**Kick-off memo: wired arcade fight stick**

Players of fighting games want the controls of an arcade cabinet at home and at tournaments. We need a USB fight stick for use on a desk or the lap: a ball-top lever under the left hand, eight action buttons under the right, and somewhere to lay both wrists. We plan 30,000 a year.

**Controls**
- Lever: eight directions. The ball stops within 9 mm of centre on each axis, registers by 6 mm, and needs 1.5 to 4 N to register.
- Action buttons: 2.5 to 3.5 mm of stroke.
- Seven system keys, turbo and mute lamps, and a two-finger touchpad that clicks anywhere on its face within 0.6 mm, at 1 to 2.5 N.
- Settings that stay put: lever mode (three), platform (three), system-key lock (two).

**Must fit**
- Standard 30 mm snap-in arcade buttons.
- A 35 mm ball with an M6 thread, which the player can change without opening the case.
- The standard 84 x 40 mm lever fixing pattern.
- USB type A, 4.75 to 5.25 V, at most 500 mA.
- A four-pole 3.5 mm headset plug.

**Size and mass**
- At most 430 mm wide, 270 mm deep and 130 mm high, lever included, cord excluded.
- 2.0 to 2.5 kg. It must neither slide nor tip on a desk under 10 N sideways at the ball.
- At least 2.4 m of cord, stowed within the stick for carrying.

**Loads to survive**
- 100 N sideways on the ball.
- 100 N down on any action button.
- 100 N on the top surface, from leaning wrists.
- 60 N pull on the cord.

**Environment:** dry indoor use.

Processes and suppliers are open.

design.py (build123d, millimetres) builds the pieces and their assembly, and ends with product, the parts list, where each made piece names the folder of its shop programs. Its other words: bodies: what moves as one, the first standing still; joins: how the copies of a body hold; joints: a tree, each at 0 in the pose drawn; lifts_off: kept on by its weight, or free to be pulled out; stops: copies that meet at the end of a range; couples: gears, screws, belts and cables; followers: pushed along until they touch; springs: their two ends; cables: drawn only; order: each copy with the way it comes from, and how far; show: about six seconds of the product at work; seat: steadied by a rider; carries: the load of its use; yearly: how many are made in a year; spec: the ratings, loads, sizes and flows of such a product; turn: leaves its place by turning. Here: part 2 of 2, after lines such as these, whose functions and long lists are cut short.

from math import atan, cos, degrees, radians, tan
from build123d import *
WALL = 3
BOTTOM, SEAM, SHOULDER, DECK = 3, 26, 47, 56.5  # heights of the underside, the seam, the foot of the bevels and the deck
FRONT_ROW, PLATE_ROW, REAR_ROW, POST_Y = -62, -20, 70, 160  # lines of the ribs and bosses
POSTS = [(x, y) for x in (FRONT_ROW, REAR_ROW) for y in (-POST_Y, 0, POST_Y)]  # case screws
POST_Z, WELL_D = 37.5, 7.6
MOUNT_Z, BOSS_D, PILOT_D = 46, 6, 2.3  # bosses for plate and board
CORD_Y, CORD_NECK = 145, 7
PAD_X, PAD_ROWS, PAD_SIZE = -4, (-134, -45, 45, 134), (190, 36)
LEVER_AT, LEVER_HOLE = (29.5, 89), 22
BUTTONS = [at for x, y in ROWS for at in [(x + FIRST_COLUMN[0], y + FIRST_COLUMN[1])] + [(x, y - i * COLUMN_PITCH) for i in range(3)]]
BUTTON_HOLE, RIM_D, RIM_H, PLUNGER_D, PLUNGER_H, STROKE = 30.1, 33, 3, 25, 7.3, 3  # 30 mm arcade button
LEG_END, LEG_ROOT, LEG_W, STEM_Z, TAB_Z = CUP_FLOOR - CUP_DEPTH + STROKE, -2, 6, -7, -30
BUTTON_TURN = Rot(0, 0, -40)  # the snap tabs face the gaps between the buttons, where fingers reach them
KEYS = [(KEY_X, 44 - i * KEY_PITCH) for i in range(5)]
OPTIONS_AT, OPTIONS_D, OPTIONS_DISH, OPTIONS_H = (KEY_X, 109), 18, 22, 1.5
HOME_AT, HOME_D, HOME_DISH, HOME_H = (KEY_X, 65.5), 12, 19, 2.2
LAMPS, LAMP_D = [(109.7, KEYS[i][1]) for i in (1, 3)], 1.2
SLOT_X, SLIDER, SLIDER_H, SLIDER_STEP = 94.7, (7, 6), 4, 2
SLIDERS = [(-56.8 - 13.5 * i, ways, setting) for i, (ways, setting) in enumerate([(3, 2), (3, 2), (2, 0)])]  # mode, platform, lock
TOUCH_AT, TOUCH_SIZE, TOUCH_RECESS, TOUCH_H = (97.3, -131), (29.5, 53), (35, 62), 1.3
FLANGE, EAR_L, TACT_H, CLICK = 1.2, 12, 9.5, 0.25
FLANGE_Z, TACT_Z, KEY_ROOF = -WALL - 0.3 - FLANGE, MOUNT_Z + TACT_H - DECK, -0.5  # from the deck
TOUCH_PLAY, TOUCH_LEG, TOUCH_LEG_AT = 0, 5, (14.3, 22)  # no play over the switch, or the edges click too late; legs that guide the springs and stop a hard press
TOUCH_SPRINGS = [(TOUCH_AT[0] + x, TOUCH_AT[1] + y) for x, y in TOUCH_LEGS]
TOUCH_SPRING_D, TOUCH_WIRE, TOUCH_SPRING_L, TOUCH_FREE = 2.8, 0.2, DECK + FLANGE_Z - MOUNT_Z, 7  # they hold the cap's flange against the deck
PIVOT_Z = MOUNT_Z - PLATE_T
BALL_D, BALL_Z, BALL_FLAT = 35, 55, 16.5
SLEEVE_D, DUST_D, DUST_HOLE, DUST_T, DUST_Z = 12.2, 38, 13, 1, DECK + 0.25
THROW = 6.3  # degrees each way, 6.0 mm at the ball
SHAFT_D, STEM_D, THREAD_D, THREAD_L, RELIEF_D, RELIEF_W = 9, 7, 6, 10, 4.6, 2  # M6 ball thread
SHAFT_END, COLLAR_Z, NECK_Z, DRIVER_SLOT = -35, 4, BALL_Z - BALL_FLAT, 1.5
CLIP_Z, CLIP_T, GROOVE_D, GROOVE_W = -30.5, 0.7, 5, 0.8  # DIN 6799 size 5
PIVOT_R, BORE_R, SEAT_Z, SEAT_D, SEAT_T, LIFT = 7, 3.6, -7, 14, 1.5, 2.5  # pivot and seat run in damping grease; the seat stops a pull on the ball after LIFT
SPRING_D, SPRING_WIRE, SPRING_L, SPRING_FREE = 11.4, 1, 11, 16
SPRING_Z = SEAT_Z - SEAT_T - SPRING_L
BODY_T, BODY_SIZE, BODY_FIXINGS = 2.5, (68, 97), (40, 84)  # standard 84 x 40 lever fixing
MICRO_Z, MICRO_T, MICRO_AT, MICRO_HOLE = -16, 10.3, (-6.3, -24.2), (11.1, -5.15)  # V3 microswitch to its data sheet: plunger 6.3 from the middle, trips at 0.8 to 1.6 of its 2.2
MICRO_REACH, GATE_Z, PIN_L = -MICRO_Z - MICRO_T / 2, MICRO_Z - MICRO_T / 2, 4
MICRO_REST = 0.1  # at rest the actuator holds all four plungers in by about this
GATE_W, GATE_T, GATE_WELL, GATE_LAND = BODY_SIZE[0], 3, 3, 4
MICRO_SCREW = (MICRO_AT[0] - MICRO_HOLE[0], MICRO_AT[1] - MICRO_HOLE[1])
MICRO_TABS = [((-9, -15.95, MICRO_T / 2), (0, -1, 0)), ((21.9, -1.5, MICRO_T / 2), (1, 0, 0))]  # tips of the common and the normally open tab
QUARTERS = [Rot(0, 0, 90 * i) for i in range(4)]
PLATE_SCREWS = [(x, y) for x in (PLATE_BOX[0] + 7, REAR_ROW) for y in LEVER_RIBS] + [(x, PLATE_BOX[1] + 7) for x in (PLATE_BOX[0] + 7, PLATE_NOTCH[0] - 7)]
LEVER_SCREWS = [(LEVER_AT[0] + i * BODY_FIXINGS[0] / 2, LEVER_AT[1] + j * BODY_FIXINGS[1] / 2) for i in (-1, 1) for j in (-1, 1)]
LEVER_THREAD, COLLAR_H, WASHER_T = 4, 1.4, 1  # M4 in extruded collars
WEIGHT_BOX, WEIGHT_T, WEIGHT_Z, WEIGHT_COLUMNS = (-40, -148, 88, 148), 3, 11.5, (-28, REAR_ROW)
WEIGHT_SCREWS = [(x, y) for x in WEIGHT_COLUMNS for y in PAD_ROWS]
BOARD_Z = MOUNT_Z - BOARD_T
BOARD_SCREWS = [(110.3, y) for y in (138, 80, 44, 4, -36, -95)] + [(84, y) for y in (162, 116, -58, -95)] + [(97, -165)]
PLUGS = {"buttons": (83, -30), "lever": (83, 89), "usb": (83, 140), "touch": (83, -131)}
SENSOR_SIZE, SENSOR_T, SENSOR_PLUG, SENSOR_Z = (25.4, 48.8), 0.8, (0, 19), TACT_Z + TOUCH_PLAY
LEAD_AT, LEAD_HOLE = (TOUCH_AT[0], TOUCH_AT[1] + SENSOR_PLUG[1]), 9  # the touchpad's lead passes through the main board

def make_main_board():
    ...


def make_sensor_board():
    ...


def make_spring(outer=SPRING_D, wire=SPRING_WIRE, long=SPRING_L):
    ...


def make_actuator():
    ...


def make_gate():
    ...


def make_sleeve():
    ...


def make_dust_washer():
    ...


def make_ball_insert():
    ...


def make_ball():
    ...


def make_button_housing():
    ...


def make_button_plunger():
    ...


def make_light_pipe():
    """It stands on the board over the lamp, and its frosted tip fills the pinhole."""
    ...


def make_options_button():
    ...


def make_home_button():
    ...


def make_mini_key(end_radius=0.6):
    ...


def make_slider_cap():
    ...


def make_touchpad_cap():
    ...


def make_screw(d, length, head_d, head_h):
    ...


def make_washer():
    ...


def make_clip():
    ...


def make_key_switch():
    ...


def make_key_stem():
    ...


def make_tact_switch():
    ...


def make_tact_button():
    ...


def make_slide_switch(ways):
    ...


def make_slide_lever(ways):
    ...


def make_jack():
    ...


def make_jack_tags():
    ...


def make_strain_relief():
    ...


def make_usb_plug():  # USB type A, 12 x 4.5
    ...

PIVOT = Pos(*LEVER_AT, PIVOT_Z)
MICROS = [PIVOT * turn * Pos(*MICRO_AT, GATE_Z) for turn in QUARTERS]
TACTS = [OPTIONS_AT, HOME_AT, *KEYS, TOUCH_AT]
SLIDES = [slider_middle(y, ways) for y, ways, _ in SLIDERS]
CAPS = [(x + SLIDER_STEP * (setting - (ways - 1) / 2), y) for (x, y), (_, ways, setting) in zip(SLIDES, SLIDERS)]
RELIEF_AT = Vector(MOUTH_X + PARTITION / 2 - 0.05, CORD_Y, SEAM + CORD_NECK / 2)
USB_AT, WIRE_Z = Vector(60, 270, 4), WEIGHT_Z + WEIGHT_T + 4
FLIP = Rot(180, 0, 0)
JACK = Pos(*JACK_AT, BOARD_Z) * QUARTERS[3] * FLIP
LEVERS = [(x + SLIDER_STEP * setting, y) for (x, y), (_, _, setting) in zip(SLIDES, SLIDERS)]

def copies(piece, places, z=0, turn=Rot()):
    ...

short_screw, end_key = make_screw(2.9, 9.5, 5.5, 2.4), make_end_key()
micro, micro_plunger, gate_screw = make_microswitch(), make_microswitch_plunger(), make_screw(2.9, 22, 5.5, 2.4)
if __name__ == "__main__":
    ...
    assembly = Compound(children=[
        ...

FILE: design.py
        PIVOT * Pos(0, 0, SPRING_Z) * make_spring(),  # Spring-1
        PIVOT * make_actuator(),  # Actuator-1
        PIVOT * Pos(0, 0, CLIP_Z - CLIP_T) * make_clip(),  # E-clip-1
        *[place * micro for place in MICROS],  # Microswitch
        *[place * micro_plunger for place in MICROS],  # Microswitch plunger
        PIVOT * Pos(0, 0, GATE_Z) * make_gate(),  # Gate-1
        PIVOT * make_sleeve(),  # Sleeve-1

        Pos(*LEVER_AT, DUST_Z) * make_dust_washer(),  # Dust washer-1
        PIVOT * Pos(0, 0, NECK_Z) * make_ball_insert(),  # Ball insert-1
        PIVOT * Pos(0, 0, BALL_Z) * make_ball(),  # Ball-1
        *copies(make_button_housing(), BUTTONS, DECK, BUTTON_TURN),  # Button housing
        *copies(make_button_plunger(), BUTTONS, DECK, BUTTON_TURN),  # Button plunger
        *copies(make_key_switch(), BUTTONS, DECK, BUTTON_TURN),  # Key switch
        *copies(make_key_stem(), BUTTONS, DECK, BUTTON_TURN),  # Key stem
        Pos(*OPTIONS_AT, DECK) * make_options_button(),  # Options button-1
        Pos(*HOME_AT, DECK) * make_home_button(),  # Home button-1
        Pos(*KEYS[0], DECK) * end_key,  # End key-1
        *copies(make_mini_key(), KEYS[1:-1], DECK),  # Mini key
        Pos(*KEYS[-1], DECK) * QUARTERS[2] * end_key,  # End key-2
        *copies(make_slider_cap(), CAPS, DECK),  # Slider cap
        Pos(*TOUCH_AT, DECK) * make_touchpad_cap(),  # Touchpad cap-1
        Pos(*TOUCH_AT, DECK + SENSOR_Z) * make_sensor_board(),  # Sensor board-1
        *copies(make_spring(TOUCH_SPRING_D, TOUCH_WIRE, TOUCH_SPRING_L), TOUCH_SPRINGS, MOUNT_Z),  # Touchpad spring
        *copies(make_light_pipe(), LAMPS, MOUNT_Z),  # Light pipe
        Pos(0, 0, BOARD_Z) * make_main_board(),  # Main board-1
        *copies(make_tact_switch(), TACTS, MOUNT_Z),  # Tactile switch
        *copies(make_tact_button(), TACTS, MOUNT_Z),  # Tactile button
        *copies(make_slide_switch(3), SLIDES[:2], MOUNT_Z),  # Mode switch
        *copies(make_slide_lever(3), LEVERS[:2], MOUNT_Z),  # Mode lever
        Pos(*SLIDES[2], MOUNT_Z) * make_slide_switch(2),  # Lock switch-1
        Pos(*LEVERS[2], MOUNT_Z) * make_slide_lever(2),  # Lock lever-1
        JACK * make_jack(),  # Headset jack-1
        JACK * make_jack_tags(),  # Jack tags-1
        Pos(RELIEF_AT) * make_strain_relief(),  # Strain relief-1
        Pos(USB_AT) * make_usb_plug(),  # USB plug-1
        *copies(short_screw, PLATE_SCREWS, PIVOT_Z, FLIP),  # Plate screw
        *copies(short_screw, BOARD_SCREWS, BOARD_Z, FLIP),  # Board screw
        *[PIVOT * turn * Pos(*MICRO_SCREW, GATE_Z - GATE_T) * FLIP * gate_screw for turn in QUARTERS],  # Gate screw
        *copies(make_screw(LEVER_THREAD, 8, 8, 3.1), LEVER_SCREWS, PIVOT_Z - BODY_T - WASHER_T, FLIP),  # Lever screw
        *copies(make_washer(), LEVER_SCREWS, PIVOT_Z - BODY_T, FLIP),  # Lever washer
        *copies(short_screw, WEIGHT_SCREWS, WEIGHT_Z + WEIGHT_T),  # Weight screw
        *copies(make_screw(3.5, 13, 6.6, 2.9), POSTS, POST_Z - WALL, FLIP),  # Case screw
    ])


def named(piece, count):
    return [f"{piece}-{i + 1}" for i in range(count)]


def made(names, material, finish, **more):
    return {name: {"folder": name.lower().replace(" ", "_"), "material": material, "finish": finish, **more} for name in names.split(", ")}


def unit(bought, **parts):
    """A bought unit; each of its parts is (material, finish, grams)."""
    return {name.replace("_", " "): {"bought": bought, "material": material, "finish": finish, "grams": grams} for name, (material, finish, grams) in parts.items()}


def slide(name, at, axis, travel, on="case", **more):
    return {"name": name, "type": "slide", "on": on, "moves": name, "at": list(at), "axis": list(axis), "range": travel, **more}


def put(*names, way=-1, travel=40):
    return {"put": list(names), "from": [0, 0, way], "travel": travel}

def cable(d, finish, *points):
    """A smooth run through points of the case."""
    at = [Vector(p) for p in points]
    ways = [(after - before).normalized() for before, after in zip(at[:1] + at, at[1:] + at[-1:])]
    return {"d": d, "finish": finish, "through": [["case", p, way] for p, way in zip(at, ways)]}


def wire(plug, pin, pins, *points):
    """A lead from a switch's tab to its pin of a plug under the main board. The pins count from the plug's +y end."""
    x, y = PLUGS[plug][0], PLUGS[plug][1] - 2 * (pin - (pins - 1) / 2)
    return cable(1.2, "red plastic" if pin % 2 else "black plastic", *points, (x - 4, y, WIRE_Z + 2), (x, y, SEAM + 2), (x, y, BOARD_Z))


def button_wire(i, pin):
    x, y, _ = (Pos(BUTTONS[i]) * BUTTON_TURN * Pos(0, 6 * pin - 3)).position
    return wire("buttons", 2 * i + pin, 16, (x, y, DECK + TAB_Z), (x, y, WIRE_Z + 3), (x + 5, y, WIRE_Z), (REAR_ROW - 3, y, WIRE_Z), (REAR_ROW + 2, y + 4, WIRE_Z))


def lever_wire(i, pin):
    tip, way = MICRO_TABS[pin]
    start, out = (MICROS[i] * Pos(tip)).position, (QUARTERS[i] * Pos(way)).position
    lane = LEVER_AT[1] + (25 if start.Y > LEVER_AT[1] else -25)
    return wire("lever", 2 * i + pin, 8, start, start + 20 * out, start + 26 * out - (0, 0, 6), start + 20 * out - (0, 0, 12), (LEVER_AT[0] + 42, lane, WIRE_Z - 2))


BLACK, GLOSS, Z = "#161616 plastic", "#050505 plastic", (0, 0, 1)
KEY_CAPS = ["Options button-1", "Home button-1", "End key-1", *named("Mini key", 3), "End key-2"]
KEY_NAMES = ["options", "home", "left click", "turbo", "share", "mute", "right click", "touchpad"]
SLIDER_NAMES, SLIDER_SWITCHES, SLIDER_LEVERS = ["mode", "platform", "lock"], [*named("Mode switch", 2), "Lock switch-1"], [*named("Mode lever", 2), "Lock lever-1"]
WAYS = {"left": (0, -1, 0), "down": (1, 0, 0), "right": (0, 1, 0), "up": (-1, 0, 0)}  # each plunger goes in against the way the ball is pushed
EIGHT = range(1, 9)

product = {
    "name": "Arcade fight stick",
    "yearly": 30000,
    "pieces": {
        **made("Upper shell, Lower shell, Access cover, Options button, Mini key, End key, Slider cap, Touchpad cap", "ABS", BLACK),
        **made("Home button, Sleeve, Dust washer", "ABS", GLOSS), **made("Button housing", "PC", GLOSS), **made("Button plunger", "acetal (POM)", GLOSS), **made("Gate, Light pipe", "PC", "clear"),
        **made("Ball", "bakelite", GLOSS),
        **made("Ball insert", "brass C360", "brass", threads=[{"male": False, "d": THREAD_D, "pitch": 1, "from": [0, 0, 0], "to": [0, 0, THREAD_L + 2]}]),
        **made("Shaft", "free-cutting steel 11SMnPb30", "nickel", threads=[{"male": True, "d": THREAD_D, "pitch": 1, "from": [0, 0, NECK_Z + RELIEF_W], "to": [0, 0, NECK_Z + THREAD_L]}]),
        **made("Lever body", "PA6-GF30", BLACK), **made("Pivot, Spring seat, Actuator", "acetal (POM)", "white plastic"), **made("Spring", "spring steel", "dark grey steel"),
        **made("Touchpad spring", "stainless steel 304", "stainless steel"),
        **made("Control plate, Base weight", "steel DC01", "zinc steel"), **made("Main board, Sensor board", "FR4", "green"),
        **made("Pad", "rubber", "black rubber"),  # adhesive-backed, 50 Shore A
        **unit("snap-action microswitch V3, plunger, 5 A 250 V, tabs 4.8", Microswitch=("pbt", BLACK, 6.1), Microswitch_plunger=("pbt", "red plastic", 0.1)),
        **unit("clip-in key switch for arcade buttons, spring return, closes at 1.5 of 4 mm travel, 0.6 N, 0.1 A 24 V, tabs 2.8", Key_switch=("pbt", BLACK, 1.8), Key_stem=("pom", "white plastic", 0.3)),
        **unit("tactile switch 6 x 6 x 9.5, surface mount, 1.6 N", Tactile_switch=("pa6", BLACK, 0.25), Tactile_button=("pom", "grey plastic", 0.09)),
        **unit("slide switch SP3T, 3 positions, 10.6 x 4.4, 2 mm travel, lever 4", Mode_switch=("zinc steel", "zinc steel", 0.46), Mode_lever=("pom", BLACK, 0.04)),
        **unit("slide switch SPDT, 8.6 x 4.4, 2 mm travel, lever 4", Lock_switch=("zinc steel", "zinc steel", 0.37), Lock_lever=("pom", BLACK, 0.04)),
        **unit("audio jack socket for boards 3.5 mm, 4-pole, 5 mm high", Headset_jack=("pa6", BLACK, 0.32), Jack_tags=("phosphor bronze, tinned", "tinned", 0.04)),
        **unit("strain relief, moulded on the 4 mm USB cord", Strain_relief=("pvc", BLACK, 1.2)),
        **unit("USB plug, USB-A, moulded on a 4 mm cord of 2.7 m, 5 V 0.5 A", USB_plug=("pvc", BLACK, 7)),
        "E-clip": {"bought": "DIN6799 5"},
        "Plate screw": {"bought": "TAPPING 2.9x9.5"}, "Board screw": {"bought": "TAPPING 2.9x9.5"}, "Weight screw": {"bought": "TAPPING 2.9x9.5"},
        "Gate screw": {"bought": "TAPPING 2.9x22"}, "Case screw": {"bought": "TAPPING 3.5x13"},
        "Lever screw": {"bought": "ISO7045 M4x8"},  # with a thread-locking patch
        **unit("large or penny washer ISO7093 M4, 12 x 1, zinc steel", Lever_washer=("mild steel", "zinc steel", 0.77)),
    },
    "bodies": {
        "case": ["Lower shell-1"],
        "lever": ["Shaft-1", "Pivot-1", "Actuator-1", "E-clip-1", "Spring-1", "Sleeve-1", "Ball insert-1", "Ball-1"],
        "seat": ["Spring seat-1"],
        "washer": ["Dust washer-1"],
        **{name: [plunger] for name, plunger in zip(WAYS, named("Microswitch plunger", 4))},
        **{f"button {i}": [f"Button plunger-{i}"] for i in EIGHT}, **{f"stem {i}": [f"Key stem-{i}"] for i in EIGHT},
        **{name: [cap, f"Tactile button-{i}"] for i, name, cap in zip(EIGHT, KEY_NAMES[:-1], KEY_CAPS)},
        "touchpad": ["Touchpad cap-1", "Sensor board-1"], "click": ["Tactile button-8"],
        **{name: [cap, lever] for name, cap, lever in zip(SLIDER_NAMES, named("Slider cap", 3), SLIDER_LEVERS)},
    },
    "joins": [
        ["Ball-1", "Ball insert-1", "overmould"], ["Sensor board-1", "Touchpad cap-1", "glue"],
        ["Access cover-1", "Lower shell-1", "snap"],  # a quarter-turn bayonet with a sprung detent
        *[[pad, "Lower shell-1", "glue"] for pad in named("Pad", len(PAD_ROWS))],
        *[[part, "Main board-1", "solder"] for part in [*named("Tactile switch", 8), *SLIDER_SWITCHES, "Jack tags-1"]],
        *[[f"Button housing-{i}", "Upper shell-1", "snap"] for i in EIGHT],
        *[[f"Key switch-{i}", f"Button housing-{i}", "snap"] for i in EIGHT],
        *[[f"Button plunger-{i}", f"Button housing-{i}", "snap"] for i in EIGHT],
    ],
    "joints": [
        # The lever can also be pulled up by LIFT against its spring
        {"name": "lever", "type": "ball", "on": "case", "moves": "lever", "at": PIVOT.position, "axis": Z, "range": [-THROW, THROW]},
        slide("seat", PIVOT.position + (0, 0, SEAT_Z), (0, 0, -1), [0, LIFT], on="lever"),
        # The dust washer lies loose on the deck and the sleeve slides it about
        {"name": "washer", "type": "ball", "on": "lever", "moves": "washer", "at": [*LEVER_AT, DUST_Z + DUST_T / 2], "axis": Z, "range": [-THROW, THROW], "lifts_off": True},
        *[slide(name, (place * Pos(-MICRO_AT[0], 8, MICRO_T / 2)).position, way, [0, 2.2 - MICRO_REST]) for (name, way), place in zip(WAYS.items(), MICROS)],
        *[slide(f"button {i}", (*at, DECK), (0, 0, -1), [0, STROKE]) for i, at in zip(EIGHT, BUTTONS)],
        *[slide(f"stem {i}", (*at, DECK + STEM_Z), (0, 0, -1), [0, STROKE + 1]) for i, at in zip(EIGHT, BUTTONS)],
        *[slide(name, (*at, DECK), (0, 0, -1), [0, CLICK]) for name, at in zip([*KEY_NAMES[:-1], "click"], TACTS)],
        slide("touchpad", (*TOUCH_AT, DECK), (0, 0, -1), [0, TOUCH_PLAY + CLICK]),
        *[slide(name, (*at, DECK), (1, 0, 0), [-SLIDER_STEP * setting, SLIDER_STEP * (ways - 1 - setting)], holds_by=[switch, lever])
          for name, at, (_, ways, setting), switch, lever in zip(SLIDER_NAMES, CAPS, SLIDERS, SLIDER_SWITCHES, SLIDER_LEVERS)],
    ],
    "stops": [
        *[{"joint": f"lever.{way}", "at": at, "between": ["Actuator-1", "Gate-1"]} for way in ("tilt", "lean") for at in (-THROW, THROW)],
        *[{"joint": f"button {i}", "at": at, "between": [f"Button plunger-{i}", f"Button housing-{i}"]} for i in EIGHT for at in (0, STROKE)],
        {"joint": "touchpad", "at": 0, "between": ["Touchpad cap-1", "Upper shell-1"]},
    ],
    "followers": [
        {"joint": "seat", "between": ["Spring seat-1", "Lever body-1"], "toward": -1},
        *[{"joint": name, "between": [plunger, "Actuator-1"], "toward": -1} for name, plunger in zip(WAYS, named("Microswitch plunger", 4))],
        # Each plunger rests on its switch's stem, which the switch's own spring holds up; a finger takes the two down together
        *[{"joint": f"button {i}", "between": [f"Button plunger-{i}", f"Key stem-{i}"], "toward": 1} for i in EIGHT],
        {"joint": "click", "between": ["Tactile button-8", "Sensor board-1"], "toward": -1},
    ],
    "couples": [{"follows": f"washer.{way}", "drive": f"lever.{way}", "ratio": -1, "between": ["Dust washer-1", "Upper shell-1"]} for way in ("tilt", "lean")],
    "springs": [
        {"copy": "Spring-1", "from": ["lever", PIVOT.position + (0, 0, SPRING_Z)], "to": ["seat", PIVOT.position + (0, 0, SPRING_Z + SPRING_L)]},
        *[{"copy": copy, "from": ["case", [*at, MOUNT_Z]], "to": ["touchpad", [*at, DECK + FLANGE_Z]]} for copy, at in zip(named("Touchpad spring", 4), TOUCH_SPRINGS)],
    ],
    "cables": [
        cable(4, "black rubber", (*PLUGS["usb"], BOARD_Z), (*PLUGS["usb"], 38), *[(x, CORD_Y, 35) for x in (72, 30)], *[RELIEF_AT + (x, 0, 0) for x in (25, 8, -8, -18)],
              (-102, 158, 26), (-98, 190, 17), (-88, 228, 4), (-50, 262, 3), (-25, 280, 12), (-24.5, 290, 34), (-27, 292, 50), (-31, 301, 58), (-28, 312, 50), (-24, 320, 40),
              (-10, 330, 24), (0, 330, 5), (-8, 310, 4), (-10, 300, 20), (-7, 300, 32), (1, 300, 37), (22, 300, 30), (36, 292, 12), (46, 274, 4), USB_AT - (5, 0, 0), USB_AT),
        {"d": 1.5, "finish": "white plastic", "through": [  # five cores
            ["case", [*PLUGS["touch"], BOARD_Z], (0, 0, -1)], ["case", [*PLUGS["touch"], 32], (0, 0, -1)], ["case", [*LEAD_AT, 32], Z], ["touchpad", [*LEAD_AT, DECK + SENSOR_Z], Z]]},
        # Each wire ends in a push-on terminal at its switch and in a plug at the board
        *[button_wire(i, pin) for i in range(8) for pin in (0, 1)],
        *[lever_wire(i, pin) for i in range(4) for pin in (0, 1)],
    ],
    "order": [
        put("Upper shell-1"),
        {"group": "touchpad", "steps": [put("Touchpad cap-1"), put("Sensor board-1")]}, put("@touchpad"),
        put(*KEY_CAPS, *named("Slider cap", 3), *named("Light pipe", 2), *named("Touchpad spring", 4)),
        {"group": "board", "steps": [put("Main board-1"), put(*named("Tactile switch", 8), *named("Tactile button", 8), *SLIDER_SWITCHES, *SLIDER_LEVERS, way=1), put("Headset jack-1", "Jack tags-1")]},
        put("@board"), put(*named("Board screw", len(BOARD_SCREWS))),
        {"group": "lever", "steps": [
            put("Shaft-1"), put("Pivot-1", travel=50), put("Lever body-1", travel=50), put("Spring seat-1"), put("Spring-1"), put("Actuator-1"),
            {"put": ["E-clip-1"], "from": [-1, 0, 0], "travel": 50},
            put("Control plate-1", way=1, travel=60), put(*named("Lever washer", 4)), put(*named("Lever screw", 4)),
            put(*named("Microswitch", 4), *named("Microswitch plunger", 4)), put("Gate-1"), put(*named("Gate screw", 4))]},
        put("@lever", travel=80), put(*named("Plate screw", len(PLATE_SCREWS))),
        put(*named("Button housing", 8), way=1), put(*named("Key switch", 8), *named("Key stem", 8), way=1), put(*named("Button plunger", 8), way=1),
        put("Strain relief-1"), put("USB plug-1", way=1),  # both are moulded on the one cord
        {"group": "base", "steps": [put("Lower shell-1"), put("Base weight-1", way=1, travel=50), put(*named("Weight screw", len(WEIGHT_SCREWS)), way=1, travel=50)]},
        put("@base", travel=60), put(*named("Case screw", 6), travel=50),
        put("Sleeve-1", way=1, travel=50), put("Dust washer-1", way=1),
        {"group": "ball", "steps": [put("Ball insert-1"), put("Ball-1", way=1)]}, put("@ball", way=1),
        {**put("Access cover-1"), "turn": {"at": [*LEVER_AT, BOTTOM], "axis": Z, "angle": 90}}, put(*named("Pad", len(PAD_ROWS))),
    ],
    "show": [
        {"light": True, "seconds": 0.3},
        {"move": {"lever.tilt": THROW}, "seconds": 0.6},
        {"move": {"lever.lean": THROW}, "seconds": 0.6},
        {"move": {"lever.tilt": 0, "stem 1": STROKE, "stem 5": STROKE}, "seconds": 0.6},
        {"move": {"lever.lean": -THROW, "stem 1": 0, "stem 5": 0, "stem 2": STROKE, "stem 6": STROKE}, "seconds": 0.8},
        {"move": {"lever.tilt": -THROW, "lever.lean": 0, "stem 2": 0, "stem 6": 0, "stem 3": STROKE, "stem 7": STROKE}, "seconds": 0.7},
        {"move": {"lever.tilt": 0, "stem 3": 0, "stem 7": 0, "stem 4": STROKE, "stem 8": STROKE}, "seconds": 0.7},
        {"move": {"stem 4": 0, "stem 8": 0, "mode": -2 * SLIDER_STEP, "lock": SLIDER_STEP, "touchpad": TOUCH_PLAY + CLICK}, "seconds": 0.9},
        {"move": {"mode": 0, "lock": 0, "touchpad": 0}, "seconds": 0.8},
    ],
    "carries": [{"on": ["Upper shell-1"], "newtons": 100}],
    "spec": {"size": [242, 384, 115], "grams": 2250, "volts": 5, "watts": 0.5,  # the size is without the cord and its plug
             "loads": [{"on": "Ball-1", "newtons": 100, "way": [0, 1, 0]}, {"on": "Button plunger-1", "newtons": 100, "way": [0, 0, -1]}, {"on": "Strain relief-1", "newtons": 60, "way": [-1, 0, 0]}]},
}
